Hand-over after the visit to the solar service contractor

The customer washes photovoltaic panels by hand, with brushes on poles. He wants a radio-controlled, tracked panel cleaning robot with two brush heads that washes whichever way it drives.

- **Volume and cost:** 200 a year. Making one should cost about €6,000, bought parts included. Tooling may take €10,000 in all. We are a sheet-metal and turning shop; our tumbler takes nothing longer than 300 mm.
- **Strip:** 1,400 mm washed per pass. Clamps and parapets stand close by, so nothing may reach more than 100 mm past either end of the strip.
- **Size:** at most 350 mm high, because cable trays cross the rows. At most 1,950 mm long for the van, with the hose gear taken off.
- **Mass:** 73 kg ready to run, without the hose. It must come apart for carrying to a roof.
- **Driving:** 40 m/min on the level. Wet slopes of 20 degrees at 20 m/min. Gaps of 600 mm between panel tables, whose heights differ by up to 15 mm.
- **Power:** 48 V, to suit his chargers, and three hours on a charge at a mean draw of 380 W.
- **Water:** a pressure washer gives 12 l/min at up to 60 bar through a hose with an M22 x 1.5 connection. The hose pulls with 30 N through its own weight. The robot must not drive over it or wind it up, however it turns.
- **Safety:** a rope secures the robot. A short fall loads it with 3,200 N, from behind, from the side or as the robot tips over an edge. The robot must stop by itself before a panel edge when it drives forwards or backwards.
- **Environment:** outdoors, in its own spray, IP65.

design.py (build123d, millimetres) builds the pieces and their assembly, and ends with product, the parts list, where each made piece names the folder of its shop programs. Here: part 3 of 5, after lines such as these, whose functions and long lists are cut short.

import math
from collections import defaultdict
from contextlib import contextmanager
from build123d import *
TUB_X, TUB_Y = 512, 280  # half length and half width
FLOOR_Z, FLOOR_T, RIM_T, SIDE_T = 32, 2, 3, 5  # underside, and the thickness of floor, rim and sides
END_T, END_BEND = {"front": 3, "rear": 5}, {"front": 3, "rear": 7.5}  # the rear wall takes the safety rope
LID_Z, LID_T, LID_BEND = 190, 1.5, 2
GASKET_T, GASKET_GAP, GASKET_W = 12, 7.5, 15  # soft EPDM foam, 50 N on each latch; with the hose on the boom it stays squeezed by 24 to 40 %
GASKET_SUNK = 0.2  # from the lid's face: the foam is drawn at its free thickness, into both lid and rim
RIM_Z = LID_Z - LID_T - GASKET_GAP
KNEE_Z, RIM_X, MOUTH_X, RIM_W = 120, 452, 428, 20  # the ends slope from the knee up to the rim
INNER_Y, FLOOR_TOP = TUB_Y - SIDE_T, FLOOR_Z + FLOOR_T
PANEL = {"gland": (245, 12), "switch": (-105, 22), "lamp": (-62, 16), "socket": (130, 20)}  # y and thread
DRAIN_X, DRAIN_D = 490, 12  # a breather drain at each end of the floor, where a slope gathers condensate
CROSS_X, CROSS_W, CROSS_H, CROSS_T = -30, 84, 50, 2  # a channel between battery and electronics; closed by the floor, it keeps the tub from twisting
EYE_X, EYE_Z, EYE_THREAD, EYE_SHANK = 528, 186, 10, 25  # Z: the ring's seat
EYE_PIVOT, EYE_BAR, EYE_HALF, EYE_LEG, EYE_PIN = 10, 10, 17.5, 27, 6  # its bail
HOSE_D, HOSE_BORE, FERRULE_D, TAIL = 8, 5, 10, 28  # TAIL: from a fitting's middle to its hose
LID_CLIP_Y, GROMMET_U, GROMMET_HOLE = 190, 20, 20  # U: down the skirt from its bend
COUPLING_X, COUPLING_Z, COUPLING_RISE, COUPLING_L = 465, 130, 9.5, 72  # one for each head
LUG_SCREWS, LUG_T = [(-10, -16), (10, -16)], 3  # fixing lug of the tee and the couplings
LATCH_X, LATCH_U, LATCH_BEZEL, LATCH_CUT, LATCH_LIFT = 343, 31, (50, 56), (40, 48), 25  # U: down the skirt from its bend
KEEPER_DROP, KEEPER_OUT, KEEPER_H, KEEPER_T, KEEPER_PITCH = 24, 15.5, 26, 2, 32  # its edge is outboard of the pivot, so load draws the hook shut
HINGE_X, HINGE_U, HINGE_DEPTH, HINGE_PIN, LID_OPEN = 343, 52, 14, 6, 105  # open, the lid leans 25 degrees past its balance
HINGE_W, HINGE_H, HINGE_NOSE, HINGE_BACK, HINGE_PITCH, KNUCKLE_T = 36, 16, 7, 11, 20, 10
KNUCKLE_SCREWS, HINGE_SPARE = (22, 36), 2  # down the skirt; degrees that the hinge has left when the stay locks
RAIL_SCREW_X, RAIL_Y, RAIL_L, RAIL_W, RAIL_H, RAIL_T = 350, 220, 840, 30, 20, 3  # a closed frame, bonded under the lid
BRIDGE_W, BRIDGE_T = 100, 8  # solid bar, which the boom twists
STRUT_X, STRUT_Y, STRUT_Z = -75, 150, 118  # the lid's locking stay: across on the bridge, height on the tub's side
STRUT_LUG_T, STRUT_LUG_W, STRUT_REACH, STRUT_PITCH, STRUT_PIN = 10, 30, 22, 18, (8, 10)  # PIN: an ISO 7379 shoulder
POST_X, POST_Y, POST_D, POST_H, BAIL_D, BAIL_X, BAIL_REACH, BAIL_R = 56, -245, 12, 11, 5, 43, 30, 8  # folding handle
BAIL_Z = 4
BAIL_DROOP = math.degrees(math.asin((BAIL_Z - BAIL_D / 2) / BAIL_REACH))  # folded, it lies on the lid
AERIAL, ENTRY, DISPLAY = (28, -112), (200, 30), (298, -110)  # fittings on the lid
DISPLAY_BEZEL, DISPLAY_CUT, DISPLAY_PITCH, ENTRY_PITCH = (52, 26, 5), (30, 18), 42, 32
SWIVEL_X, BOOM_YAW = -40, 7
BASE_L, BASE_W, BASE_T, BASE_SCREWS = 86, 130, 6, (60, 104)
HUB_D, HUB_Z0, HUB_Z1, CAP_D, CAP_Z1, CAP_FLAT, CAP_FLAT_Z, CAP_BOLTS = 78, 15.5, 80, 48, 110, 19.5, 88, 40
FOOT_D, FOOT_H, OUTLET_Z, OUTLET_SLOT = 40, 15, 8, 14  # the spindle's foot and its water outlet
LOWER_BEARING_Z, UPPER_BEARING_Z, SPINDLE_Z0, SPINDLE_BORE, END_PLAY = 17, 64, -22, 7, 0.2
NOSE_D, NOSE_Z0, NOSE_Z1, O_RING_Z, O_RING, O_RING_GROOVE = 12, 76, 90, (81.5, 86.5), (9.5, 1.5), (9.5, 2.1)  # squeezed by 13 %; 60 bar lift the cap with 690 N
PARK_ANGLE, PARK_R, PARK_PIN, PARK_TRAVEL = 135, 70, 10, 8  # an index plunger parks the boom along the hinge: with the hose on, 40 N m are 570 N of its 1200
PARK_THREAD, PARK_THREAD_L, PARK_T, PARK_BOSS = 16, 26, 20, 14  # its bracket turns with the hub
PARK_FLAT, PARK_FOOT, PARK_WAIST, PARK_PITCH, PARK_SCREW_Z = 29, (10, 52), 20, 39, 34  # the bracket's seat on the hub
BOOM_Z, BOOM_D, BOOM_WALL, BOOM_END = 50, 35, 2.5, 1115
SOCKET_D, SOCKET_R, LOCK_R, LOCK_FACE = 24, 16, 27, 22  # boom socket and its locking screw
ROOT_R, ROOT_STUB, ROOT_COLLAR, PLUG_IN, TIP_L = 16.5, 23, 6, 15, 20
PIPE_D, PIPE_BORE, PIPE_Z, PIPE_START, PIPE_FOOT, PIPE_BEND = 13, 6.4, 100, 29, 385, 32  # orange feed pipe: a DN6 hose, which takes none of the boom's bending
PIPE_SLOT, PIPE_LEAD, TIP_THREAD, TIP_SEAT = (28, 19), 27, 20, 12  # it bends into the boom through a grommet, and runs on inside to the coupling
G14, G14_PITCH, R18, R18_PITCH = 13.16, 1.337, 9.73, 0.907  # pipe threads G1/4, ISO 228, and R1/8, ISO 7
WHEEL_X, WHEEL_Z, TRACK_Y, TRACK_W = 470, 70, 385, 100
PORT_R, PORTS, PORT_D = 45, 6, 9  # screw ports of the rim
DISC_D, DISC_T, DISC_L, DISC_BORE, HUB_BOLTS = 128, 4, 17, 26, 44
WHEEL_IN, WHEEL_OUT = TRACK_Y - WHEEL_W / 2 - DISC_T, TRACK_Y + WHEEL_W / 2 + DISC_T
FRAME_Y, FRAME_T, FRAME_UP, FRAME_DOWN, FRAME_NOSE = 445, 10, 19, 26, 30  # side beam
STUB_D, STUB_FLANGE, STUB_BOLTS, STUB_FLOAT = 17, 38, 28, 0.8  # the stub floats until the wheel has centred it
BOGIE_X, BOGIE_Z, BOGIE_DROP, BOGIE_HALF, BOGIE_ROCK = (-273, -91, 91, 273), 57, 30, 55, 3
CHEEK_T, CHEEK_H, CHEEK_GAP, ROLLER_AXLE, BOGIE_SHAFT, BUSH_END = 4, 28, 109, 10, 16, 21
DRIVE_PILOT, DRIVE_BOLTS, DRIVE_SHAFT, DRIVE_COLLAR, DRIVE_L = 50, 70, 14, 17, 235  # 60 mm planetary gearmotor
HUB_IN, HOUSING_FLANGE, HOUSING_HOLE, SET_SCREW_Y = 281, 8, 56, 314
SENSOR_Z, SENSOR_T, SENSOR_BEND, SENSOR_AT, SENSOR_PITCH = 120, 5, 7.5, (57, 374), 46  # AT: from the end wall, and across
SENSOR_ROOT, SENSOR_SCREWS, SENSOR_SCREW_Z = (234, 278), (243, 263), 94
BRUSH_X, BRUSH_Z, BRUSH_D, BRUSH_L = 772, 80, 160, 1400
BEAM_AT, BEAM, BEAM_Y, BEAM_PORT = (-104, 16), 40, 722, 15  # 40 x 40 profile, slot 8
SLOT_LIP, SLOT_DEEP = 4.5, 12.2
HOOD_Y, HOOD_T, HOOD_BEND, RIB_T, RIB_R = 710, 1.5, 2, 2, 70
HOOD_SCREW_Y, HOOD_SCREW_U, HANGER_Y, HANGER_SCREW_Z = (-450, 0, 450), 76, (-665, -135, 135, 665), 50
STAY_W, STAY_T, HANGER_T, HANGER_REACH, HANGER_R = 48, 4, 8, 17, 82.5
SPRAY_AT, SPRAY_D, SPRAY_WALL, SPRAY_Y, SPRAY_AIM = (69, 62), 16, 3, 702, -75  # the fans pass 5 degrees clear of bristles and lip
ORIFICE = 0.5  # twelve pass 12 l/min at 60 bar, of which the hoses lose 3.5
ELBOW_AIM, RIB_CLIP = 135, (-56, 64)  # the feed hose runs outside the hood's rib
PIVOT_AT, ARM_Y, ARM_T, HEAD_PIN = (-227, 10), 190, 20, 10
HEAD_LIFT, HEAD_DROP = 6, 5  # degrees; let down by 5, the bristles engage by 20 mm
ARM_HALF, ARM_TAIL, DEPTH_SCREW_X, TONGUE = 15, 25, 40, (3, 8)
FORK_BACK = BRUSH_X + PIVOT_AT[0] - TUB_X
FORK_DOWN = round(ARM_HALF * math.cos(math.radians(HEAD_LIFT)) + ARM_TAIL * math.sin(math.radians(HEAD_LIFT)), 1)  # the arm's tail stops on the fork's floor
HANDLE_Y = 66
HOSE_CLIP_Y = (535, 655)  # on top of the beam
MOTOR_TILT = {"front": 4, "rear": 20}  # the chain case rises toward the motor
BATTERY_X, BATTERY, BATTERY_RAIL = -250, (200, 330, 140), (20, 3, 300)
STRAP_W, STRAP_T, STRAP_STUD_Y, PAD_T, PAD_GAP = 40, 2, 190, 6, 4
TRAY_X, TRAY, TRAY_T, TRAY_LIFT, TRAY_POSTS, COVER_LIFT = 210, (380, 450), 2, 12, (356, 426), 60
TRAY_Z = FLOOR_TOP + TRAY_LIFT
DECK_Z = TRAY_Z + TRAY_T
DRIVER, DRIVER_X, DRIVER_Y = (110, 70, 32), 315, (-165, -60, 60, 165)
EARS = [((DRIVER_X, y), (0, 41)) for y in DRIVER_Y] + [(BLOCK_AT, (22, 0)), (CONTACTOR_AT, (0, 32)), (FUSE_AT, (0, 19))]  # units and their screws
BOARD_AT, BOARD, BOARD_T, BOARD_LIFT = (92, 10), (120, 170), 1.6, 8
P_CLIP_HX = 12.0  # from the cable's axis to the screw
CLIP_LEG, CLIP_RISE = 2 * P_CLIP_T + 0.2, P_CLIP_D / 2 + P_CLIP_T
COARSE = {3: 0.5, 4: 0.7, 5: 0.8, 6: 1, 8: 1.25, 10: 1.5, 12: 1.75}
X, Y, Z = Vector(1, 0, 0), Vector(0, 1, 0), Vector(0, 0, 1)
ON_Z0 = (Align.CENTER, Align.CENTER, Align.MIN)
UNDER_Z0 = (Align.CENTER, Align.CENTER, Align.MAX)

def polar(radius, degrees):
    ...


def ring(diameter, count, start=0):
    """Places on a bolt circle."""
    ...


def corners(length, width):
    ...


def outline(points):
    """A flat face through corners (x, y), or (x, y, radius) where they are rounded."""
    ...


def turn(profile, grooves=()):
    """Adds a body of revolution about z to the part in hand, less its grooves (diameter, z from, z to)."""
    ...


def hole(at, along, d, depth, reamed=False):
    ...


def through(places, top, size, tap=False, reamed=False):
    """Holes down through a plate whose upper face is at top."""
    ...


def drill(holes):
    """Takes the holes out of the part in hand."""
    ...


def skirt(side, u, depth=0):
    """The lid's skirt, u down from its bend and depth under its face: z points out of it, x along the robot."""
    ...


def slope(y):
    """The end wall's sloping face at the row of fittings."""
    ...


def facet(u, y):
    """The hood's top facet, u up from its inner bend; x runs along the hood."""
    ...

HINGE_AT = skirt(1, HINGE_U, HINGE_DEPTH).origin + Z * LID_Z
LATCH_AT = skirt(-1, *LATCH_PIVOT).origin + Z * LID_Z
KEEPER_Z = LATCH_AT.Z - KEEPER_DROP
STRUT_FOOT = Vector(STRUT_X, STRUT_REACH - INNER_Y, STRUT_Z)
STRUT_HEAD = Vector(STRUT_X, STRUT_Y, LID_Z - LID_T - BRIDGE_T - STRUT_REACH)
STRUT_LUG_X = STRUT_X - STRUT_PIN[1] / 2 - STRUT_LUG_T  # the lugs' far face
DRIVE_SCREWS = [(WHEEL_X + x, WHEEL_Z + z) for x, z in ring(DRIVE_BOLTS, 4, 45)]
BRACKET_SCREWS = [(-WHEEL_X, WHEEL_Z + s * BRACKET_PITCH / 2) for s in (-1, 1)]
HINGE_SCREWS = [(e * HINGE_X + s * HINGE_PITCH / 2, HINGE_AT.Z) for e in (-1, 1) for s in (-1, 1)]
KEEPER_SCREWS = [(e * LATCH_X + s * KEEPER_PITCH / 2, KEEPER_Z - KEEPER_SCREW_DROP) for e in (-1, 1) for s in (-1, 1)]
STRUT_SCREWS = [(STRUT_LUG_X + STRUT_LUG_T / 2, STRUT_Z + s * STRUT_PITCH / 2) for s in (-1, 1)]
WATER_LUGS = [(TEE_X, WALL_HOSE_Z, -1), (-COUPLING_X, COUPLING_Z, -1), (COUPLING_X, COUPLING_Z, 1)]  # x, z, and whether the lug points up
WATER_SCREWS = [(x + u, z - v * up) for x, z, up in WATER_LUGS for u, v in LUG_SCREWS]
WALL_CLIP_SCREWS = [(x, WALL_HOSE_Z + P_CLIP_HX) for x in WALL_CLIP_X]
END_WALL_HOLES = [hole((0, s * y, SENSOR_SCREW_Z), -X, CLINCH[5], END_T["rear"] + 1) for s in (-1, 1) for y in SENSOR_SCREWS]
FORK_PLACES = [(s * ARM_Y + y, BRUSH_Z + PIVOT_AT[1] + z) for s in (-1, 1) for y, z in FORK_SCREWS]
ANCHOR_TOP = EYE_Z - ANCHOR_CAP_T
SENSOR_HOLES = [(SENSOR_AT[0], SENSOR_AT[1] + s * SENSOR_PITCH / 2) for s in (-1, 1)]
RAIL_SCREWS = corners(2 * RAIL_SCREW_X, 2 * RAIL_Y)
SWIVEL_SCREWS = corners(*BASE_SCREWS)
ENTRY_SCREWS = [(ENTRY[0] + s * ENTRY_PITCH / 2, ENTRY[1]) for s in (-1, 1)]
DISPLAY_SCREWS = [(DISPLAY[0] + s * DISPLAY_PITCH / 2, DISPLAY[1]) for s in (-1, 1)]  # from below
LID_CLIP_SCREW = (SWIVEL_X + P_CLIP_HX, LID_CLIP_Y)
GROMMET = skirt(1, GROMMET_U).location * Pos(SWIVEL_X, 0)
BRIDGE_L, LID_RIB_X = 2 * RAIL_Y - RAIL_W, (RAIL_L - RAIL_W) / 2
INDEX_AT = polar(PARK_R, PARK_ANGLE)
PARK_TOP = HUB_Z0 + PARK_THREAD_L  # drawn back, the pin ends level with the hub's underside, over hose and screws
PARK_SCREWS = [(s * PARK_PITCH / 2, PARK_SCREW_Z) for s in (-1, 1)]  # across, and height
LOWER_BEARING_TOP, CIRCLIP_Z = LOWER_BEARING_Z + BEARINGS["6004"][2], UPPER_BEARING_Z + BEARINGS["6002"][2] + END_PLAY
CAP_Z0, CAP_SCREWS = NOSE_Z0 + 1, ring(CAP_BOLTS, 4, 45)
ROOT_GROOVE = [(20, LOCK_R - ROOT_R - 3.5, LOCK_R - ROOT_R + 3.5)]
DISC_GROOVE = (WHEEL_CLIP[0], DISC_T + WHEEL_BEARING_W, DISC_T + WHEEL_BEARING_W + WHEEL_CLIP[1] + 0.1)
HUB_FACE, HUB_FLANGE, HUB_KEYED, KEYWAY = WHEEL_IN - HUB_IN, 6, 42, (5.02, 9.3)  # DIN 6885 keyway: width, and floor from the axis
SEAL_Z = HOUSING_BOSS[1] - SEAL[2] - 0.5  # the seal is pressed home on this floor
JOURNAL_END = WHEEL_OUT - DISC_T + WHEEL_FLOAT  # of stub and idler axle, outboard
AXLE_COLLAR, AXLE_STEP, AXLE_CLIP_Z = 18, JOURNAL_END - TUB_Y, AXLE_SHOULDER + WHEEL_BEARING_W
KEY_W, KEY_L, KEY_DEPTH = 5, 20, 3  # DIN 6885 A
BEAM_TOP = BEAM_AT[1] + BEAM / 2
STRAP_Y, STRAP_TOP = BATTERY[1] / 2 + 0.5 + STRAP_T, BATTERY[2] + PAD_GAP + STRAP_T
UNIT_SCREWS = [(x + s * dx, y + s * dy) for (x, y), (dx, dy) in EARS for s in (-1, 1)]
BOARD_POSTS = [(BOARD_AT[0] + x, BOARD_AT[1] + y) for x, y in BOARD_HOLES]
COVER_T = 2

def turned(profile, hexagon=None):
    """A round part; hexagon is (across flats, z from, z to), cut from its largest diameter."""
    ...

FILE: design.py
def panel_barrel(d, depth):
    """The part of a panel fitting behind its collar: thread, then a plain body."""
    return [(0, -depth), (d / 2 - 1.5, -depth), (d / 2 - 1.5, -13), (d / 2, -13), (d / 2, 0)]


SWITCH_DEPTH, LAMP_DEPTH, SOCKET_DEPTH, PLUG_HEIGHT, PLUG_REACH = 30, 24, 20, 24, 40


def make_main_switch():
    with BuildPart() as switch:
        turn([*panel_barrel(22, SWITCH_DEPTH), (15, 0), (15, 5, 1), (11, 5), (11, 9), (0, 9)])
        with Locations((0, 0, 9)):
            Box(30, 7, 9, align=ON_Z0)
    return switch.part


def make_stop_body():
    return turned([*panel_barrel(22, SWITCH_DEPTH), (14.5, 0), (14.5, 9, 1), (0, 9)])


def make_stop_head():
    return turned([(0, 9), (8, 9), (8, 15), (15, 15), (15, 25, 4), (0, 25)])


def make_lamp():
    return turned([*panel_barrel(16, LAMP_DEPTH), (9.5, 0), (9.5, 2, 0.5), (6.5, 2), (5, 4), (0, 4.5)])


def make_brush_socket():
    with BuildPart() as socket:
        turn([*panel_barrel(20, SOCKET_DEPTH), (13, 0), (13, 3), (9, 3), (9, 12), (0, 12)])
    return socket.part


def make_brush_plug():
    with BuildPart() as plug:
        turn([(9, 4), (12.5, 4), (12.5, 15), (10, 15), (10, PLUG_HEIGHT + 9, 3), (0, PLUG_HEIGHT + 9), (0, 12), (9, 12)])
        with Locations(Location((0, 0, PLUG_HEIGHT), (0, 90, 0))):
            Cylinder(8, PLUG_REACH, align=ON_Z0)
    return plug.part


def hose_ends(at, ways):
    """Adds crimped hose ends, from at along each of ways, to the part in hand."""
    add([Solid.make_cylinder(FERRULE_D / 2, TAIL, Plane(at, z_dir=to)) for to in ways])
    drill([hole(at - to * 2, to, HOSE_BORE, TAIL + 3) for to in ways])


def fixing_lug():
    """Adds a lug on z = 0, toward -y, to the part in hand."""
    x, y = LUG_SCREWS[1]
    extrude(outline([(-x - 6, y - 6, 4), (x + 6, y - 6, 4), (x + 6, 0), (-x - 6, 0)]), LUG_T)
    drill(through(LUG_SCREWS, LUG_T, 4.5))


def make_swivel_outlet():
    return turned([(HOSE_BORE / 2, -7), (R18 / 2, -7), (R18 / 2, 1), (6.35, 1), (6.35, 7), (FERRULE_D / 2, 7), (FERRULE_D / 2, TAIL), (HOSE_BORE / 2, TAIL)], (11, 1, 7))


def make_water_tee():
    """It lies on z = 0; the water comes in from +y."""
    with BuildPart() as tee:
        Box(18, 18, 2 * CLIP_RISE + 1, align=ON_Z0)
        fixing_lug()
        hose_ends(Z * CLIP_RISE, (X, -X, Y))
    return tee.part


def make_water_coupling():
    """It lies on z = 0; the head's hose plugs in at +x, behind a sliding sleeve."""
    with BuildPart() as coupling:
        Box(32, 16, COUPLING_RISE + 8, align=ON_Z0)
        fixing_lug()
        for radius, start, end in ((7.5, 16, 40), (9, 40, 54), (FERRULE_D / 2, 54, COUPLING_L)):
            add(Solid.make_cylinder(radius, end - start, Plane((start, 0, COUPLING_RISE), z_dir=X)))
        hose_ends(Z * COUPLING_RISE, (-X,))
        drill([hole(Z * COUPLING_RISE, X, HOSE_BORE, COUPLING_L + 1)])
    return coupling.part


ELBOW_RISE = HOOD_Y + CLIP_RISE - SPRAY_Y


def make_spray_elbow():
    """Its neck reaches through the hood's rib; the hose end turns on it, toward +x."""
    neck, eye = SPRAY_D / 2 - 0.5, (ELBOW_RISE - 4.9, ELBOW_RISE + 6)
    with BuildPart() as elbow:
        add(turned([(0, -8), (6, -8, 0.8), (6, 0), (neck, 0), (neck, eye[0]), (9, eye[0]), (9, eye[1]), (8, eye[1]), (8, eye[1] + 5, 0.5), (0, eye[1] + 5)], (14, eye[1], eye[1] + 5)))
        hose_ends(Z * ELBOW_RISE, (X,))
        drill([hole((0, 0, -8), Z, HOSE_BORE + 1, ELBOW_RISE + 11.5)])
    return elbow.part


def make_pipe_plug():
    return turned([(0, -8), (6, -8, 0.8), (6, 0), (8, 0), (8, 4, 0.5), (0, 4)], (14, 0, 4))


def make_nozzle():
    """Body, cap nut and tip; the tip is turned until its slit, and so the fan, lies along x."""
    with BuildPart() as nozzle:
        add(turned([(1.25, -4), (3, -4), (3, 0), (4.6, 0), (4.6, 2.5), (3.5, 2.5), (3.5, 3), (4, 3), (4, 6.5, 0.5), (2.5, 6.5), (2.5, 9, 0.8),
                    (ORIFICE / 2, 9), (ORIFICE / 2, 7), (1.25, 6.5)], (8, 0, 2.5)))
        with Locations((0, 0, 9)):
            Box(8, 0.8, 2, mode=Mode.SUBTRACT)
    return nozzle.part


def make_pipe_union():
    seat, bore = PIPE_START - CAP_FLAT, PIPE_BORE / 2
    return turned([(bore, -10), (G14 / 2, -10), (G14 / 2, 0), (10.3, 0), (10.3, 8), (8.5, 8), (8.5, 28, 1), (PIPE_D / 2, 28), (PIPE_D / 2, seat), (bore, seat)], (18, 0, 8))


def make_feed_pipe():
    drop, end = PIPE_Z - BOOM_Z, PIPE_FOOT + PIPE_LEAD
    run = math.sqrt(PIPE_BEND ** 2 - (PIPE_BEND - drop / 2) ** 2)  # of each of its two bends
    with BuildPart() as pipe:
        with BuildLine(Plane.XZ) as path:
            Line((PIPE_START, 0), (end - 2 * run, 0))
            RadiusArc((end - 2 * run, 0), (end - run, -drop / 2), PIPE_BEND)
            RadiusArc((end - run, -drop / 2), (end, -drop), -PIPE_BEND)
            Line((end, -drop), (BOOM_END + TIP_L - TIP_SEAT, -drop))
        with BuildSketch(Plane.YZ.offset(PIPE_START)):
            Circle(PIPE_D / 2)
            Circle(PIPE_BORE / 2, mode=Mode.SUBTRACT)
        sweep(path=path.line)
    return pipe.part


def make_hose_coupling():
    """M22 x 1.5 with a 15 mm bore for the user's hose; the feed pipe is crimped into its other end."""
    bore, ferrule = PIPE_BORE / 2, -TIP_SEAT - 19
    return turned([(bore, -TIP_SEAT), (PIPE_D / 2, -TIP_SEAT), (PIPE_D / 2, ferrule), (8.5, ferrule, 1), (8.5, -10), (TIP_THREAD / 2, -10), (TIP_THREAD / 2, 0), (13.8, 0), (13.8, 8), (11, 8),
                   (11, 24, 1), (7.5, 24), (7.5, 12), (bore, 12)], (24, 0, 8))


def make_grommet():
    """z = 0 is the sheet's face."""
    groove, under = GROMMET_HOLE / 2, -LID_T
    return turned([(7.5, 2, 1), (12.5, 2, 1), (12.5, 0), (groove, 0), (groove, under), (groove + 0.8, under), (groove - 1, under - 3), (7.5, under - 3)])  # a cone leads it in


def make_boom_grommet():
    """As it lies in the slot of the boom's tube, whose axis is x."""
    length, width = PIPE_SLOT
    outer, inner = BOOM_D / 2, BOOM_D / 2 - BOOM_WALL
    with BuildPart() as grommet:
        for top, bottom, lip in ((outer + 2, outer, 2.5), (outer, inner, 0), (inner, inner - 1.5, 0.8)):  # collar, neck and barb
            with BuildPart() as layer:
                with BuildSketch():
                    SlotOverall(length + 2 * lip, width + 2 * lip)
                    SlotOverall(length - 6, PIPE_D + 0.2, mode=Mode.SUBTRACT)
                extrude(amount=top)
                Cylinder(top, 2 * length, rotation=(0, 90, 0), mode=Mode.INTERSECT)
                Cylinder(bottom, 2 * length, rotation=(0, 90, 0), mode=Mode.SUBTRACT)
    return grommet.part


def make_thumb_screw():
    return turned([(0, -20), (3, -20, 0.6), (3, 0), (6, 0), (6, 10), (12, 10), (12, 15, 0.6), (0, 15)])


def make_knurled_nut():
    return turned([(3, 0), (6, 0), (6, 7.8), (12, 7.8), (12, 13.8), (3, 13.8)])


def make_edge_sensor():
    """Hangs under z = 0 and looks down with its two transducers."""
    with BuildPart() as sensor:
        with BuildSketch():
            RectangleRounded(28, 60, 5)
        extrude(amount=-24)
        with Locations((0, -15, -24), (0, 15, -24)):
            Cylinder(9, 6, align=UNDER_Z0)
        drill([hole((0, s * SENSOR_PITCH / 2, 0), -Z, 3, 8) for s in (-1, 1)])
    return sensor.part


def make_aerial():
    return turned([(0, -10), (3, -10, 0.5), (3, 0), (24, 0), (24, 4, 2), (12, 6), (12, 14, 3), (0, 14)])


ENTRY_SIZE = (46, 26, 20)


def make_cable_entry():
    with BuildPart() as entry:
        Box(*ENTRY_SIZE, align=ON_Z0)
        fillet(entry.edges().filter_by_position(Axis.Z, 1, ENTRY_SIZE[2]), 3)
        Cylinder(5.8, 4, align=UNDER_Z0)  # a bush through the lid
        drill([hole((s * ENTRY_PITCH / 2, 0, 0), Z, 3, 7) for s in (-1, 1)] + [hole((0, 0, -4), Z, 7, 18)])
    return entry.part


def make_charge_display():
    with BuildPart() as display:
        with BuildSketch():
            RectangleRounded(*DISPLAY_BEZEL[:2], 2)
        extrude(amount=DISPLAY_BEZEL[2])
        chamfer(display.edges().group_by(Axis.Z)[-1], 1)
        with BuildSketch():
            RectangleRounded(*DISPLAY_CUT, 1)
        extrude(amount=-14)
        drill([hole((s * DISPLAY_PITCH / 2, 0, 0), Z, 3, 4) for s in (-1, 1)])
    return display.part


BATTERY_PLUG, PLUG_SIZE = (-110, 55), (32, 24, 14)  # on the battery's rear face: y and height


def make_battery():
    with BuildPart() as battery:
        Box(*BATTERY, align=ON_Z0)
        fillet(battery.edges().filter_by(Axis.Z), 8)
        with Locations(*[(s * 65, 0, BATTERY[2]) for s in (-1, 1)]):  # finger wells, each with a grip across it
            Box(44, 110, 28, align=UNDER_Z0, mode=Mode.SUBTRACT)
            Box(14, 110, 8, align=UNDER_Z0)
        with Locations((BATTERY[0] / 2, *BATTERY_PLUG)):
            Box(24, *PLUG_SIZE[1:], mode=Mode.SUBTRACT)
    return battery.part


def make_battery_plug():
    with BuildPart() as plug:
        with Locations((PLUG_SIZE[0] / 2 - 12, 0, 0)):
            Box(*PLUG_SIZE)
    return plug.part


def tray_unit(size, ear):
    """A housing on z = 0 with two screw ears, at ear and opposite it."""
    with BuildPart() as unit:
        Box(*size, align=ON_Z0)
        chamfer(unit.edges().group_by(Axis.Z)[-1], 2)
        with BuildSketch():
            SlotCenterPoint((0, 0), ear, 12)
        extrude(amount=3)
        drill(through([ear, (-ear[0], -ear[1])], 3, 4.5))
    return unit.part


BLOCK, CONTACTOR, FUSE, RELAY = (30, 150, 26), (56, 50, 48), (56, 24, 24), (29, 13, 16)


def make_motor_driver():
    with BuildPart() as driver:
        add(tray_unit((DRIVER[0] - 16, *DRIVER[1:]), EARS[0][1]))
        with Locations(*[(0, y, 5) for y in (-17, 17)]):  # keyed sockets at both ends
            Box(DRIVER[0], 26, DRIVER[2] - 6, align=ON_Z0)
        with Locations((0, 0, DRIVER[2])), GridLocations(0, 8, 1, 7):
            Box(DRIVER[0] - 30, 4, 8, mode=Mode.SUBTRACT)  # cooling ribs
    return driver.part


def make_power_block():
    return tray_unit(BLOCK, EARS[4][1])


def make_contactor():
    return tray_unit(CONTACTOR, EARS[5][1])


def make_brake_relay():
    with BuildPart() as relay:
        Box(*RELAY, align=ON_Z0)
    return relay.part


def make_fuse_holder():
    return tray_unit(FUSE, EARS[6][1])


# ---------------------------------------------------------------- where each copy goes, on which body, and in which order
PLACES, BODIES, JOINS, ORDER, JOINTS, STOPS, LOOPS, COUPLES, DRIVES = defaultdict(list), defaultdict(list, frame=[]), [], [], [], [], [], [], []
WORKBENCH = [ORDER]
FLIP, Z_TO_X = Rot(180, 0, 0), Rot(0, 90, 0)
SCREW_KINDS = {"Cap": "ISO4762", "Button": "ISO7380", "Black": "ISO7380", "Set": "ISO4026", "Hex": "ISO4017"}
SIDES, ENDS = {"left": -1, "right": 1}, {"front": Rot(0, 0, 180), "rear": Location()}


def way(at, direction=Z):
    """A direction of at's own axes, in the robot's."""
    return [round(v, 5) for v in (at * Pos(direction)).position - at.position]


def place(piece, at, body="frame"):
    PLACES[piece].append(at)
    BODIES[body].append(f"{piece}-{len(PLACES[piece])}")
    return BODIES[body][-1]


def step(names, come, travel):
    WORKBENCH[-1].append({"put": names, "from": list(come), "travel": travel} if WORKBENCH[-1] else {"put": names})


def fit(piece, at, body="frame", come=Z, travel=40):
    """Places a copy, and puts it in from that side of its own."""
    name = place(piece, at, body)
    step([name], way(at, come), travel)
    return name


def fit_all(piece, places, body="frame", come=Z, travel=40):
    names = [place(piece, at, body) for at in places]
    step(names, way(places[0], come), travel)
    return names

def screws(kind, d, length, at, spots=((0, 0),), body="frame"):
    """Screws at spots of the face at, whose z points out of the work."""
    return fit_all(f"{kind} screw M{d}x{length}", [at * Pos(x, y) for x, y in spots], body, travel=length + 2)


def wind(piece, at, body="frame", how="wound"):
    name = place(piece, at, body)
    WORKBENCH[-1].append({"put": [name], "in_place": how})
    return name


def bearing(number, at, inner_body, outer_body, come=Z):
    rings = [place(f"Bearing {number} inner ring", at, inner_body), place(f"Bearing {number} outer ring", at, outer_body)]
    step(rings, way(at, come), 20)
    return rings


@contextmanager
def group(name, come, travel):
    """What is put in here is built aside, and then goes in as one."""
    WORKBENCH.append([])
    yield
    ORDER.append({"group": name, "steps": WORKBENCH.pop()})
    step(["@" + name], come, travel)


def from_inside(back, inward=0):
    """The last step's way in: down through the tub's mouth, along the tub by inward, and then straight."""
    last = WORKBENCH[-1][-1]
    path = [[round(v * back, 2) for v in last["from"]], [inward, 0, 0], [0, 0, 200]]
    WORKBENCH[-1][-1] = {"put": last["put"], "path": [move for move in path if any(move)]}


def join(kind, first, *others):
    JOINS.extend([first, other, kind] for other in others)


def clinch(sheet, d, places, body="frame"):
    join("press", sheet, *fit_all(f"Clinch nut M{d}", places, body, travel=10))


def hose_clips(screw_places, length, body="frame"):
    """P-clips with their screws; each loop lies toward -x of its screw."""
    fit_all("Hose clip", [at * Pos(-P_CLIP_HX, 0) for at in screw_places], body)
    fit_all(f"Button screw M4x{length}", [at * Pos(0, 0, CLIP_LEG) for at in screw_places], body, travel=length + 2)


def hinge(name, on, at, axis, **more):
    JOINTS.append({"name": name, "type": "hinge", "on": on, "moves": name, "at": list(at), "axis": list(axis), **more})


def across(side, x, y, z, out=1):
    """On that side of the robot, y from its middle; z points outward, or inward."""
    return Plane((x, side * y, z), x_dir=X, z_dir=Y * side * out).location


def upright(side, x, y, thickness, z):
    """For a plate that stands along the robot, from y outward."""
    return Plane((x, y + thickness if side > 0 else -y, z), x_dir=X, z_dir=-Y).location


def screws_across(kind, d, length, side, y, spots, out=1, body="frame"):
    return fit_all(f"{kind} screw M{d}x{length}", [across(side, x, y, z, out) for x, z in spots], body, travel=length + 2)


def panel(end, y):
    return ENDS[end] * Pos(TUB_X, 0, 0) * slope(y).location


def build_tub():
    floor = fit("Tub floor", Pos(0, 0, FLOOR_Z))
    join("press", floor, *fit_all("Clinch stud M4x8", [Pos(TRAY_X + x, y, FLOOR_Z) for x, y in corners(*TRAY_POSTS)], come=-Z))
    join("press", floor, *fit_all("Clinch stud M6x16", [Pos(BATTERY_X, s * STRAP_STUD_Y, FLOOR_Z) for s in (-1, 1)], come=-Z))
    for s in (-1, 1):
        rail = Plane((BATTERY_X + s * (BATTERY[0] / 2 + 0.5), 0, FLOOR_TOP), x_dir=X * s, z_dir=-Y * s).location
        join("weld", floor, fit("Battery rail", rail, come=Y))
    member = fit("Cross member", Pos(CROSS_X, 0, FLOOR_TOP), travel=CROSS_H + 10)
    join("weld", floor, member)  # TIG, along both legs, and later round each end; the floor's own seams are welded from below
    ends = []
    for end, turn_ in ENDS.items():
        with group(f"{end} tub end", way(turn_, X), 100):
            ends.append(fit("Rear tub end" if end == "rear" else "Tub end", turn_ * Pos(TUB_X, 0, 0)))
            if end == "rear":
                join("weld", fit("Rope post", turn_, come=X), ends[-1], fit("Rope post cap", Pos(0, 0, ANCHOR_TOP)))
            clinch(ends[-1], 5, [turn_ * Pos(TUB_X - END_T[end], *h["at"][1:]) * Z_TO_X * FLIP for h in END_WALL_HOLES])
    join("weld", floor, *ends)
    for name, side in SIDES.items():
        plate = fit(f"{name.capitalize()} tub side", upright(side, 0, INNER_Y, SIDE_T, 0), come=-Z * side)
        join("weld", plate, floor, member, *ends)
        join("weld", fit("Rim bar", Pos(0, side * (INNER_Y - RIM_W / 2), RIM_Z - RIM_T / 2)), plate, *ends)
    for s in (-1, 1):
        fit("Breather drain", Pos(s * DRAIN_X, 0, FLOOR_TOP))  # lets out condensate, and evens the pressure
        from_inside(20, -100 * s)
        fit(f"Panel nut M{DRAIN_D}", Pos(s * DRAIN_X, 0, FLOOR_Z) * FLIP, travel=15)


EYE_AT = Vector(EYE_X, 0, EYE_Z + EYE_PIVOT)


def build_rope_eye():
    """The ring turns all round and its bail tips over, so that it follows the rope through every turn."""
    seat = Pos(EYE_X, 0, EYE_Z)
    step([place("Rope eye bolt", seat), place("Rope eye collar", seat, "rope swivel"), place("Rope eye", Pos(EYE_AT), "rope eye")], Z, EYE_SHANK + 5)
    fit("Washer M10", Pos(EYE_X, 0, ANCHOR_TOP) * FLIP, travel=ANCHOR_TOP - FLOOR_Z)
    fit("Lock nut M10", Pos(EYE_X, 0, ANCHOR_TOP - 2) * FLIP, travel=ANCHOR_TOP - FLOOR_Z)
    hinge("rope swivel", "frame", EYE_AT, Z)
    hinge("rope eye", "rope swivel", EYE_AT, -Y, range=[0, 180], holds_by="load")


def build_tub_end(end):
    wall, inward = ENDS[end] * Pos(TUB_X, 0, 0), way(ENDS[end], -X)[0] * 100
    outside, inside = Plane((0, 0, 0), x_dir=Y, z_dir=X).location, Plane((-END_T[end], 0, 0), x_dir=Y, z_dir=-X).location
    for s in (-1, 1):
        fit("Head fork", wall * Pos(FORK_BACK, s * ARM_Y, BRUSH_Z + PIVOT_AT[1]), come=X)
    screws("Button", 6, 16, wall * inside, [(y, -z) for y, z in FORK_PLACES])
    from_inside(110)
    for hand, piece in ((1, "Sensor plate"), (-1, "Mirrored sensor plate")):
        top = wall * Pos(0, 0, SENSOR_Z)
        fit(piece, top, come=X)
        screws("Button", 5, END_T[end] + 7, wall * Pos(SENSOR_T, 0, 0) * outside, [(hand * y, SENSOR_SCREW_Z) for y in SENSOR_SCREWS])
        fit("Edge sensor", top * Pos(SENSOR_AT[0], hand * SENSOR_AT[1], -SENSOR_T), come=-Z)
        screws("Black", 3, 12, top, [(x, hand * y) for x, y in SENSOR_HOLES])
    fittings = [("Cable gland", s * PANEL["gland"][0], 12) for s in (-1, 1)] + [("Status lamp", *PANEL["lamp"]), ("Brush socket", *PANEL["socket"])]
    for piece, y, thread in fittings + [("Main switch" if end == "rear" else "Stop button body", *PANEL["switch"])]:
        at = panel(end, y) * Rot(0, 0, -90)  # x points down the slope
        step([place(piece, at)] + ([place("Stop button head", at)] if piece == "Stop button body" else []), way(at), 40)
        fit(f"Panel nut M{thread}", at * Pos(0, 0, -END_T[end]) * FLIP)
        from_inside(32, inward)


def wheel_bearing(disc, at, body):
    """Its outer ring is pressed against the disc's lip, and held there by a circlip."""
    join("press", disc, bearing("6002", at * Pos(0, 0, DISC_T), "frame", body)[1])
    fit("Wheel circlip", at * Pos(0, 0, DISC_GROOVE[1] + 0.05), body, travel=15)


def wheel(side, x, body):
    """Rim and inner disc, on the drive hub or on the idler's axle."""
    inner = across(side, x, WHEEL_IN, WHEEL_Z)
    disc = fit("Wheel disc", inner, body)
    if x < 0:
        wheel_bearing(disc, inner, body)
        fit("Idler axle", across(side, x, TUB_Y, WHEEL_Z), come=-Z, travel=160)
        fit("Circlip", across(side, x, TUB_Y + AXLE_CLIP_Z + 0.05, WHEEL_Z), travel=130)
    else:
        hub = fit("Drive hub", across(side, x, HUB_IN, WHEEL_Z), body, come=-Z)
        join("press", hub, fit("Hub seal", across(side, x, HUB_IN + HUB_KEYED, WHEEL_Z), body, travel=25))
        screws("Cap", 5, 20, inner * Pos(0, 0, -HUB_FLANGE) * FLIP, ring(HUB_BOLTS, 4, 45), body)
    rim = fit("Wheel rim", across(side, x, TRACK_Y, WHEEL_Z), body, travel=140)
    screws("Button", 4, 12, inner * FLIP, ring(2 * PORT_R, PORTS), body)
    hinge(body, "frame", (x, side * TRACK_Y, WHEEL_Z), -Y)
    return rim


def close_wheel(side, x, body):
    """The outer disc with its bearing, which goes on after the track."""
    outer = across(side, x, WHEEL_OUT, WHEEL_Z, -1)
    with group(f"{body} outer disc", Y * side, 50):
        wheel_bearing(fit("Wheel disc", outer, body), outer, body)
    screws("Button", 4, 12, outer * FLIP, ring(2 * PORT_R, PORTS), body)


def build_drive(name):
    side, body = SIDES[name], f"{name} track"
    flange, wall = across(side, WHEEL_X, INNER_Y, WHEEL_Z), across(side, WHEEL_X, TUB_Y, WHEEL_Z)
    with group(f"{name} gearmotor", -Y * side, 70):
        motor = [place("Track motor", flange), place("Track motor shaft", flange, body)]
        step(motor, Z, 0)
        fit("Key", flange * Plane((DRIVE_SHAFT / 2 - KEY_DEPTH, 0, 33), x_dir=Z, z_dir=X).location, body, travel=10)
    from_inside(70, -100)
    with group(f"{name} shaft housing", Y * side, 60):
        housing = fit("Shaft housing", wall)
        join("press", housing, fit("Shaft seal", wall * Pos(0, 0, SEAL_Z)))
    screws_across("Cap", 5, 20, side, TUB_Y + HOUSING_FLANGE, DRIVE_SCREWS)
    DRIVES.append({"joint": body, "by": motor, "rated": 16.7, "peak": 33, "speed": 640, "brake": True})


def build_side_mounts(side):
    fit_all("Bogie shaft", [across(side, x, TUB_Y, BOGIE_Z) for x in BOGIE_X])
    screws_across("Cap", 8, 20, side, INNER_Y, [(x, BOGIE_Z) for x in BOGIE_X], -1)
    from_inside(50)
    fit("Idler bracket", upright(side, -WHEEL_X, TUB_Y, FRAME_T, WHEEL_Z), come=-Z * side)
    screws_across("Cap", 6, 14, side, INNER_Y, BRACKET_SCREWS, -1)
    from_inside(50, 70)


def build_water():
    tee, *couplings = (across(1, x, TUB_Y, z) * Rot(0, 0, 90 - 90 * up) for x, z, up in WATER_LUGS)
    fit("Water tee", tee)
    fit_all("Water coupling", couplings)
    screws_across("Button", 4, 8, 1, TUB_Y + LUG_T, WATER_SCREWS)
    hose_clips([across(1, x, TUB_Y, z) * Rot(0, 0, -90) for x, z in WALL_CLIP_SCREWS], 8)


def build_bogie(name, number, x):
    side, body = SIDES[name], f"{name} bogie {number}"
    axles = [(x + s * BOGIE_HALF, BOGIE_Z - BOGIE_DROP) for s in (-1, 1)]
    hinge(body, "frame", (x, side * TRACK_Y, BOGIE_Z), Y, range=[-BOGIE_ROCK, BOGIE_ROCK], holds_by="load")  # it has no stop: the taut track ends its rocking
    with group(body, Y * side, 125):
        fit("Bogie cheek", upright(side, x, TRACK_Y - CHEEK_GAP / 2 - CHEEK_T, CHEEK_T, BOGIE_Z), body)
        fit_all("Roller axle", [across(side, ax, TRACK_Y - CHEEK_GAP / 2, az) for ax, az in axles], body)
        screws_across("Button", 5, 12, side, TRACK_Y - CHEEK_GAP / 2 - CHEEK_T, axles, -1, body)
        for letter, (ax, az) in zip("ab", axles):
            roller = f"{name} roller {number}{letter}"
            fit("Road roller", across(side, ax, TRACK_Y - CHEEK_GAP / 2 + 0.5, az), roller, travel=110)
            hinge(roller, body, (ax, side * TRACK_Y, az), -Y)
        fit("Bogie bush", across(side, x, TRACK_Y, BOGIE_Z), body)
        fit("Bogie cheek", upright(side, x, TRACK_Y + CHEEK_GAP / 2, CHEEK_T, BOGIE_Z), body, come=-Z * side)
        screws_across("Button", 5, 12, side, TRACK_Y + CHEEK_GAP / 2 + CHEEK_T, axles, 1, body)


def build_track(name):
    side, body, outside = SIDES[name], f"{name} track", FRAME_Y + FRAME_T
    with group(f"{name} drive wheel", Y * side, 70):
        driver = wheel(side, WHEEL_X, body)  # its hub slides on to the collar of the gearbox's shaft
    screws("Set", 6, 8, Pos(WHEEL_X + DRIVE_SHAFT / 2 - KEY_DEPTH + KEY_W + 8, side * SET_SCREW_Y, WHEEL_Z) * Z_TO_X, body=body)
    with group(f"{name} idler wheel", Y * side, 40):
        idler = wheel(side, -WHEEL_X, f"{name} idler")
    for number, x in enumerate(BOGIE_X, 1):
        build_bogie(name, number, x)
    # With the idler slid back the track slides on to the open rims, and its slack run bows past the rollers' flanges
    belt = fit("Track", upright(1, 0, side * TRACK_Y, 0, WHEEL_Z), come=-Z * side, travel=130)
    COUPLES.append({"follows": f"{name} idler", "drive": body, "between": [idler, driver], "belt": belt})
    close_wheel(side, WHEEL_X, body)
    close_wheel(side, -WHEEL_X, f"{name} idler")
    fit("Idler spacer", across(side, -WHEEL_X, JOURNAL_END, WHEEL_Z))
    fit("Side beam", upright(side, 0, FRAME_Y, FRAME_T, WHEEL_Z), come=-Z * side)
    screws_across("Button", 6, 20, side, outside, [(x, BOGIE_Z) for x in BOGIE_X])
    stub = across(side, WHEEL_X, outside, WHEEL_Z)
    fit("Wheel stub", stub)
    fit_all("Washer M5", [stub * Pos(x, y, 4) for x, y in ring(STUB_BOLTS, 4, 45)])
    screws("Button", 5, 12, stub * Pos(0, 0, 5), ring(STUB_BOLTS, 4, 45))  # tightened with the track still slack, in line with the gearbox
    screws("Cap", 5, 40, Plane((-WHEEL_X - FRAME_NOSE, 0, WHEEL_Z), x_dir=Y, z_dir=-X).location, [(side * (y + FRAME_T / 2), 0) for y in (TUB_Y, FRAME_Y)])  # they draw the idler along its slots, TENSION each way; it stands as set
    fit("Washer M12", across(side, -WHEEL_X, outside, WHEEL_Z))
    fit("Axle nut", across(side, -WHEEL_X, outside + 2.5, WHEEL_Z))


def build_electrics():
    posts, deck = [(TRAY_X + x, y) for x, y in corners(*TRAY_POSTS)], Pos(0, 0, DECK_Z)
    fit_all("Pillar M4x12", [Pos(x, y, FLOOR_TOP) for x, y in posts])
    with group("electronics", Z, 200):
        tray = fit("Electronics tray", Pos(TRAY_X, 0, TRAY_Z))
        clinch(tray, 4, [Pos(x, y, TRAY_Z) * FLIP for x, y in UNIT_SCREWS])
        join("press", tray, *fit_all("Clinch standoff", [Pos(x, y, TRAY_Z) for x, y in BOARD_POSTS], come=-Z, travel=15))
        for piece, (at, _) in zip(["Motor driver"] * 4 + ["Power block", "Contactor", "Fuse holder"], EARS):
            fit(piece, deck * Pos(*at))
        screws("Button", 4, 8, deck * Pos(0, 0, 3), UNIT_SCREWS)
        with group("control board", Z, 40):  # the relay is soldered, and bonded against shaking
            join("glue", fit("Control board", deck * Pos(*BOARD_AT, BOARD_LIFT)), fit("Brake relay", deck * Pos(*BOARD_AT, BOARD_LIFT + BOARD_T)))
        screws("Button", 3, 8, deck * Pos(0, 0, BOARD_LIFT + BOARD_T), BOARD_POSTS)
    fit_all("Pillar M4x60", [deck * Pos(*at) for at in posts])
    fit("Splash cover", deck * Pos(TRAY_X, 0, COVER_LIFT), travel=120)
    screws("Button", 4, 8, deck * Pos(0, 0, COVER_LIFT + COVER_T), posts)
    bay = Pos(BATTERY_X, 0, FLOOR_TOP)
    battery = fit("Battery", bay, travel=170)
    join("press", battery, fit("Battery plug", bay * Pos(BATTERY[0] / 2, *BATTERY_PLUG), come=X, travel=20))  # held by its contacts, and pulled by hand
    with group("battery strap", Z, 170):
        join("glue", fit("Battery strap", bay), fit("Battery pad", bay * Pos(0, 0, STRAP_TOP - STRAP_T - PAD_T), come=-Z))
    fit_all("Knurled nut", [bay * Pos(0, s * STRAP_STUD_Y, STRAP_T) for s in (-1, 1)])


LID = Pos(0, 0, LID_Z)
SWIVEL = LID * Pos(SWIVEL_X, 0, 0)
BOOM = SWIVEL * Rot(0, 0, BOOM_YAW)
UNDER_BRIDGE = -LID_T - BRIDGE_T
STRUT = Plane(STRUT_FOOT, x_dir=X, z_dir=STRUT_HEAD - STRUT_FOOT).location
PARK = BOOM * Rot(0, 0, PARK_ANGLE)
OUTLET = SWIVEL * Plane((0, FOOT_D / 2, OUTLET_Z), x_dir=X, z_dir=Y).location


def build_stay():
    """It locks itself at full length, and holds the open lid against wind and slope."""
    halves = [place("Stay tube", STRUT, "stay tube"), place("Stay rod", STRUT, "stay rod")]
    step(halves, X, 30)
    fit("Shoulder screw", Pos(STRUT_HEAD - X * STRUT_PIN[1] / 2) * Z_TO_X, "lid", travel=25)
    fit("Stay bracket", Plane((STRUT_LUG_X, -INNER_Y, STRUT_Z), x_dir=Y, z_dir=X).location, come=-Z, travel=20)
    fit("Shoulder screw", Pos(STRUT_FOOT - X * STRUT_PIN[1] / 2) * Z_TO_X, travel=25)
    hinge("stay tube", "frame", STRUT_FOOT, X)
    hinge("stay rod", "stay tube", STRUT_FOOT, way(STRUT), type="slide")
    LOOPS.append({"between": ["stay rod", "lid"], "at": list(STRUT_HEAD), "axis": list(X)})
    return halves[::-1]


def build_swivel():
    with group("swivel base", Z, 40):
        join("press", fit("Swivel base", SWIVEL, "lid"), fit("Index bush", SWIVEL * Pos(*INDEX_AT) * Rot(0, 0, PARK_ANGLE), "lid", travel=15))
    screws("Black", 6, 25, SWIVEL * Pos(0, 0, BASE_T), SWIVEL_SCREWS, "lid")
    fit_all("Lock nut M6", [SWIVEL * Pos(x, y, UNDER_BRIDGE) * FLIP for x, y in SWIVEL_SCREWS], "lid")
    with group("swivel spindle", Z, 40):
        fit("Swivel spindle", SWIVEL, "lid")
        fit("Swivel outlet", OUTLET, "lid")
    fit("Spindle nut", SWIVEL * Pos(0, 0, UNDER_BRIDGE) * FLIP, "lid")
    with group("swivel hub", Z, 90):  # the outer rings are pressed in; the inner ones then slide on to the spindle by hand
        hub = fit("Swivel hub", BOOM, "boom")
        for number, z, come in (("6004", LOWER_BEARING_Z, -Z), ("6002", UPPER_BEARING_Z, Z)):
            join("press", hub, bearing(number, SWIVEL * Pos(0, 0, z), "lid", "boom", come)[1])
        fit("Parking bracket", PARK * Pos(0, 0, PARK_TOP - PARK_T), "boom", X)
        screws("Black", 6, 20, PARK * Plane((PARK_FLAT + PARK_FOOT[0], 0, 0), x_dir=Y, z_dir=X).location, PARK_SCREWS, "boom")
    fit("Circlip", SWIVEL * Pos(0, 0, CIRCLIP_Z + 0.05), "lid", travel=25)
    for z in O_RING_Z:
        fit("O-ring", SWIVEL * Pos(0, 0, z), "lid", travel=15)
    fit("Swivel cap", BOOM, "boom")
    screws("Button", 4, 40, BOOM * Pos(0, 0, CAP_Z1), CAP_SCREWS, "boom")
    fit("Pipe union", BOOM * Pos(CAP_FLAT, 0, PIPE_Z) * Z_TO_X, "boom")
    hinge("boom", "lid", SWIVEL.position, Z)
    seat = PARK * Pos(PARK_R, 0, PARK_TOP)
    plunger = [place("Plunger body", seat, "boom"), place("Plunger pin", seat * Pos(0, 0, PARK_TRAVEL), "parking pin")]  # for work it rests drawn back
    step(plunger, way(seat), PARK_THREAD_L + 5)
    hinge("parking pin", "boom", seat.position, way(seat, -Z), type="slide", range=[0, PARK_TRAVEL], holds_by=plunger[::-1], after={"boom": -BOOM_YAW})


def build_lid():
    forks = fit_all("Hinge fork", [across(1, e * HINGE_X, TUB_Y, HINGE_AT.Z) for e in (-1, 1)])
    screws_across("Cap", 6, 16, 1, INNER_Y, HINGE_SCREWS, -1)
    from_inside(50)
    with group("lid", Z, 80):
        lid = fit("Lid", LID, "lid")
        join("glue", lid, fit("Lid trim", LID, "lid"))
        with group("lid frame", -Z, 50):
            bridge = fit("Lid bridge", SWIVEL * Pos(0, 0, UNDER_BRIDGE), "lid")
            join("weld", bridge, fit("Stay lug", Plane((STRUT_LUG_X, STRUT_Y, LID_Z + UNDER_BRIDGE), x_dir=-Z, z_dir=X).location, "lid", X))
            rails = fit_all("Lid rail", [LID * Plane((0, s * RAIL_Y, -LID_T), x_dir=-Y, z_dir=X).location for s in (-1, 1)], "lid", Y)
            ribs = fit_all("Lid rib", [LID * Plane((e * LID_RIB_X, 0, -LID_T), x_dir=X, z_dir=Y).location for e in (-1, 1)], "lid", Y)
            for rail, s in zip(rails, (-1, 1)):
                join("weld", rail, bridge, *ribs)
                clinch(rail, 5, [LID * Pos(e * RAIL_SCREW_X, s * RAIL_Y, -LID_T - RAIL_T) * FLIP for e in (-1, 1)], "lid")
        join("glue", lid, bridge, *rails, *ribs)  # with structural acrylic, so that sheet and frame bend as one
        screws("Button", 5, 8, LID, RAIL_SCREWS, "lid")
        join("glue", lid, fit("Lid gasket", LID * Pos(0, 0, -GASKET_SUNK - GASKET_T), "lid", -Z))
        hose_clips([LID * Pos(*LID_CLIP_SCREW)], 12, "lid")
        fit("Grommet", LID * GROMMET, "lid", travel=10)
        far = skirt(1, HINGE_U, HINGE_DEPTH)
        fit_all("Hinge knuckle", [LID * Plane(far.origin + X * (e * HINGE_X - KNUCKLE_T / 2), x_dir=far.y_dir, z_dir=X).location for e in (-1, 1)], "lid", -Y)
        screws("Button", 5, 10, LID * skirt(1, 0).location, [(e * HINGE_X, u) for e in (-1, 1) for u in KNUCKLE_SCREWS], "lid")
        for end, e in (("front", -1), ("rear", 1)):
            seat, pivot = LID * Pos(e * LATCH_X, 0, 0) * skirt(-1, LATCH_U).location, LATCH_AT + X * e * LATCH_X
            latch = [place("Latch frame", seat, "lid"), place("Latch lever", Pos(pivot), f"{end} latch")]
            step(latch, way(seat), 50)
            join("snap", latch[0], lid)
            hinge(f"{end} latch", "lid", pivot, -X, range=[0, LATCH_LIFT], holds_by=latch[::-1])
        with group("lid handle", Z, 20):
            fit("Lid handle", LID * Pos(0, POST_Y, BAIL_Z) * Rot(BAIL_DROOP, 0, 0), "lid handle")
            for s in (-1, 1):
                fit("Handle post", LID * Pos(s * POST_X, POST_Y, 0), "lid", X * s, 15)
        hinge("lid handle", "lid", (0, POST_Y, LID_Z + BAIL_Z), -X, range=[0, 180 + 2 * BAIL_DROOP], holds_by="hand")
        under = LID * Pos(0, 0, -LID_T)
        fit_all("Lock nut M5", [under * Pos(s * POST_X, POST_Y) * FLIP for s in (-1, 1)], "lid")
        fit("Aerial", LID * Pos(*AERIAL), "lid")
        fit("Lock nut M6", under * Pos(*AERIAL) * FLIP, "lid")
        fit("Cable entry", LID * Pos(*ENTRY), "lid")
        screws("Button", 3, 8, under * FLIP, [(x, -y) for x, y in ENTRY_SCREWS], "lid")
        fit("Charge display", LID * Pos(*DISPLAY), "lid")
        screws("Button", 3, 5, under * FLIP, [(x, -y) for x, y in DISPLAY_SCREWS], "lid")
        build_swivel()
        stay = build_stay()
    WORKBENCH[-1][-1] = {"put": ["@lid"], "path": [[0, 0, 43], [0, RIM_W + 2, 0], [0, 0, 80]]}  # the stay's bracket goes in under the rim
    screws_across("Button", 5, 16, -1, TUB_Y, STRUT_SCREWS)
    for fork, e in zip(forks, (-1, 1)):
        join("press", fork, fit("Hinge pin", Pos(HINGE_AT + X * (e * HINGE_X - HINGE_W / 2)) * Z_TO_X, come=Z * e))
    for e in (-1, 1):
        keeper = place("Latch keeper", Pos(e * LATCH_X, -TUB_Y, KEEPER_Z) * Rot(0, 0, 180))
        ORDER.append({"put": [keeper], "path": [[e * 160, 0, 0], [0, 0, 80]]})  # along the wall, under the skirt
    screws_across("Button", 4, 8, -1, TUB_Y + KEEPER_T, KEEPER_SCREWS)
    hinge("lid", "frame", HINGE_AT, -X, range=[0, LID_OPEN], holds_by=stay, after={"front latch": LATCH_LIFT, "rear latch": LATCH_LIFT, "boom": -BOOM_YAW, "parking pin": PARK_TRAVEL})
    STOPS.append({"joint": "lid", "at": LID_OPEN, "between": stay})


def build_boom():
    axis = BOOM * Pos(0, 0, BOOM_Z)
    with group("boom", way(BOOM, X), 40):
        tube = fit("Boom tube", axis, "boom")
        join("weld", tube, fit("Boom root", axis * Pos(ROOT_R, 0, 0) * Z_TO_X, "boom", -Z), fit("Boom tip", axis * Pos(BOOM_END, 0, 0) * Z_TO_X, "boom"))
        fit("Boom grommet", axis * Pos(PIPE_FOOT, 0, 0), "boom", travel=15)
        coupling = fit("Hose coupling", axis * Pos(BOOM_END + TIP_L, 0, 0) * Z_TO_X, "boom")
    fit("Boom lock screw", axis * Plane((LOCK_R, ROOT_GROOVE[0][0] / 2 + 20, 0), z_dir=Y).location, "boom")
    join("crimp", wind("Feed pipe", BOOM * Pos(0, 0, PIPE_Z), "boom", "threaded"), coupling, "Pipe union-1")  # it comes with the coupling on, and is drawn through from the tip


def head_frame(end):
    return ENDS[end] * Pos(BRUSH_X, 0, BRUSH_Z)


def case_frame(end):
    """On the chain plate's inner face: x toward the motor, z outward."""
    run, rise = polar(1, MOTOR_TILT[end])
    return head_frame(end) * Plane((0, BEAM_Y, 0), x_dir=(-run, 0, rise), z_dir=Y).location


def spray_frame(end):
    run, rise = polar(1, SPRAY_AIM)
    return head_frame(end) * Plane((SPRAY_AT[0], 0, SPRAY_AT[1]), x_dir=(run, 0, rise), z_dir=Y).location


FEED_END = {"front": -1, "rear": 1}  # along each head's own y: both are fed on the robot's right


def elbow_frame(end):
    run, rise = polar(1, ELBOW_AIM)
    return head_frame(end) * Plane((SPRAY_AT[0], FEED_END[end] * SPRAY_Y, SPRAY_AT[1]), x_dir=(run, 0, rise), z_dir=Y * FEED_END[end]).location


def rib_clip_frame(end):
    """On the screw of the clip that holds the hose along the hood's top."""
    return head_frame(end) * Plane((RIB_CLIP[0], FEED_END[end] * HOOD_Y, RIB_CLIP[1]), x_dir=-facet(0, 0).z_dir, z_dir=Y * FEED_END[end]).location


DEPTH_TRAVEL = FORK_DOWN - (FORK_DOWN - (DEPTH_SCREW_X + 3.2) * math.sin(math.radians(HEAD_DROP))) / math.cos(math.radians(HEAD_DROP))  # the rim of its tip lands on the fork
DEPTH_TURN, DEPTH_OUT = (round(360 * way_ / COARSE[8]) for way_ in (DEPTH_TRAVEL, FORK_DOWN + ARM_HALF + 5))  # to the deepest setting, and out of its nut


def build_head_beam(end):
    head, body = head_frame(end), f"{end} head"
    top = head * Pos(BEAM_AT[0], 0, BEAM_TOP)
    fit("Head beam", head * upright(1, BEAM_AT[0], 0, 0, BEAM_AT[1]), body)
    clips = [FEED_END[end] * y for y in HOSE_CLIP_Y]
    for y in sorted((*HOOD_SCREW_Y, -HANDLE_Y, HANDLE_Y, *clips)):
        fit(f"Slot nut M{4 if y in clips else 6}", top * Pos(0, y, -SLOT_LIP) * Rot(0, 0, 90), body, X, BEAM_Y - y + 15)
    for s in (-1, 1):
        pivot = head * Pos(PIVOT_AT[0], s * ARM_Y, PIVOT_AT[1])
        fit("Head arm", pivot * upright(1, 0, -ARM_T / 2, ARM_T, 0), body, -X)
        screws("Cap", 6, 45, head * Pos(BEAM_AT[0] + BEAM / 2 - SLOT_DEEP, s * ARM_Y, BEAM_AT[1]) * Z_TO_X, body=body)
        nut, setting = fit("Thin nut M8", pivot * Pos(DEPTH_SCREW_X, 0, ARM_HALF), body), f"{end} depth screw {(s + 3) // 2}"
        depth_screw, = screws("Hex", 8, 45, pivot * Pos(DEPTH_SCREW_X, 0, 45 - FORK_DOWN), body=setting)  # sets how far the bristles bend
        hinge(setting, body, spot(pivot, DEPTH_SCREW_X), Z, type="screw", pitch=COARSE[8], range=[0, DEPTH_OUT], holds_by=[nut, depth_screw], comes_out=True)
    for y in HOOD_SCREW_Y:
        clinch(fit("Hood stay", head * Pos(0, y, 0), body), 5, [head * facet(HOOD_SCREW_U, y).offset(-HOOD_T - STAY_T).location * FLIP], body)
    screws("Black", 6, 14, top * Pos(0, 0, STAY_T), [(0, y) for y in HOOD_SCREW_Y], body)
    fit("Head handle", top, body)
    screws("Cap", 6, 20, top * Pos(0, 0, 9), [(0, -HANDLE_Y), (0, HANDLE_Y)], body)
    hose_clips([top * Pos(0, y) * Rot(0, 0, 180) for y in clips], 12, body)
    return depth_screw
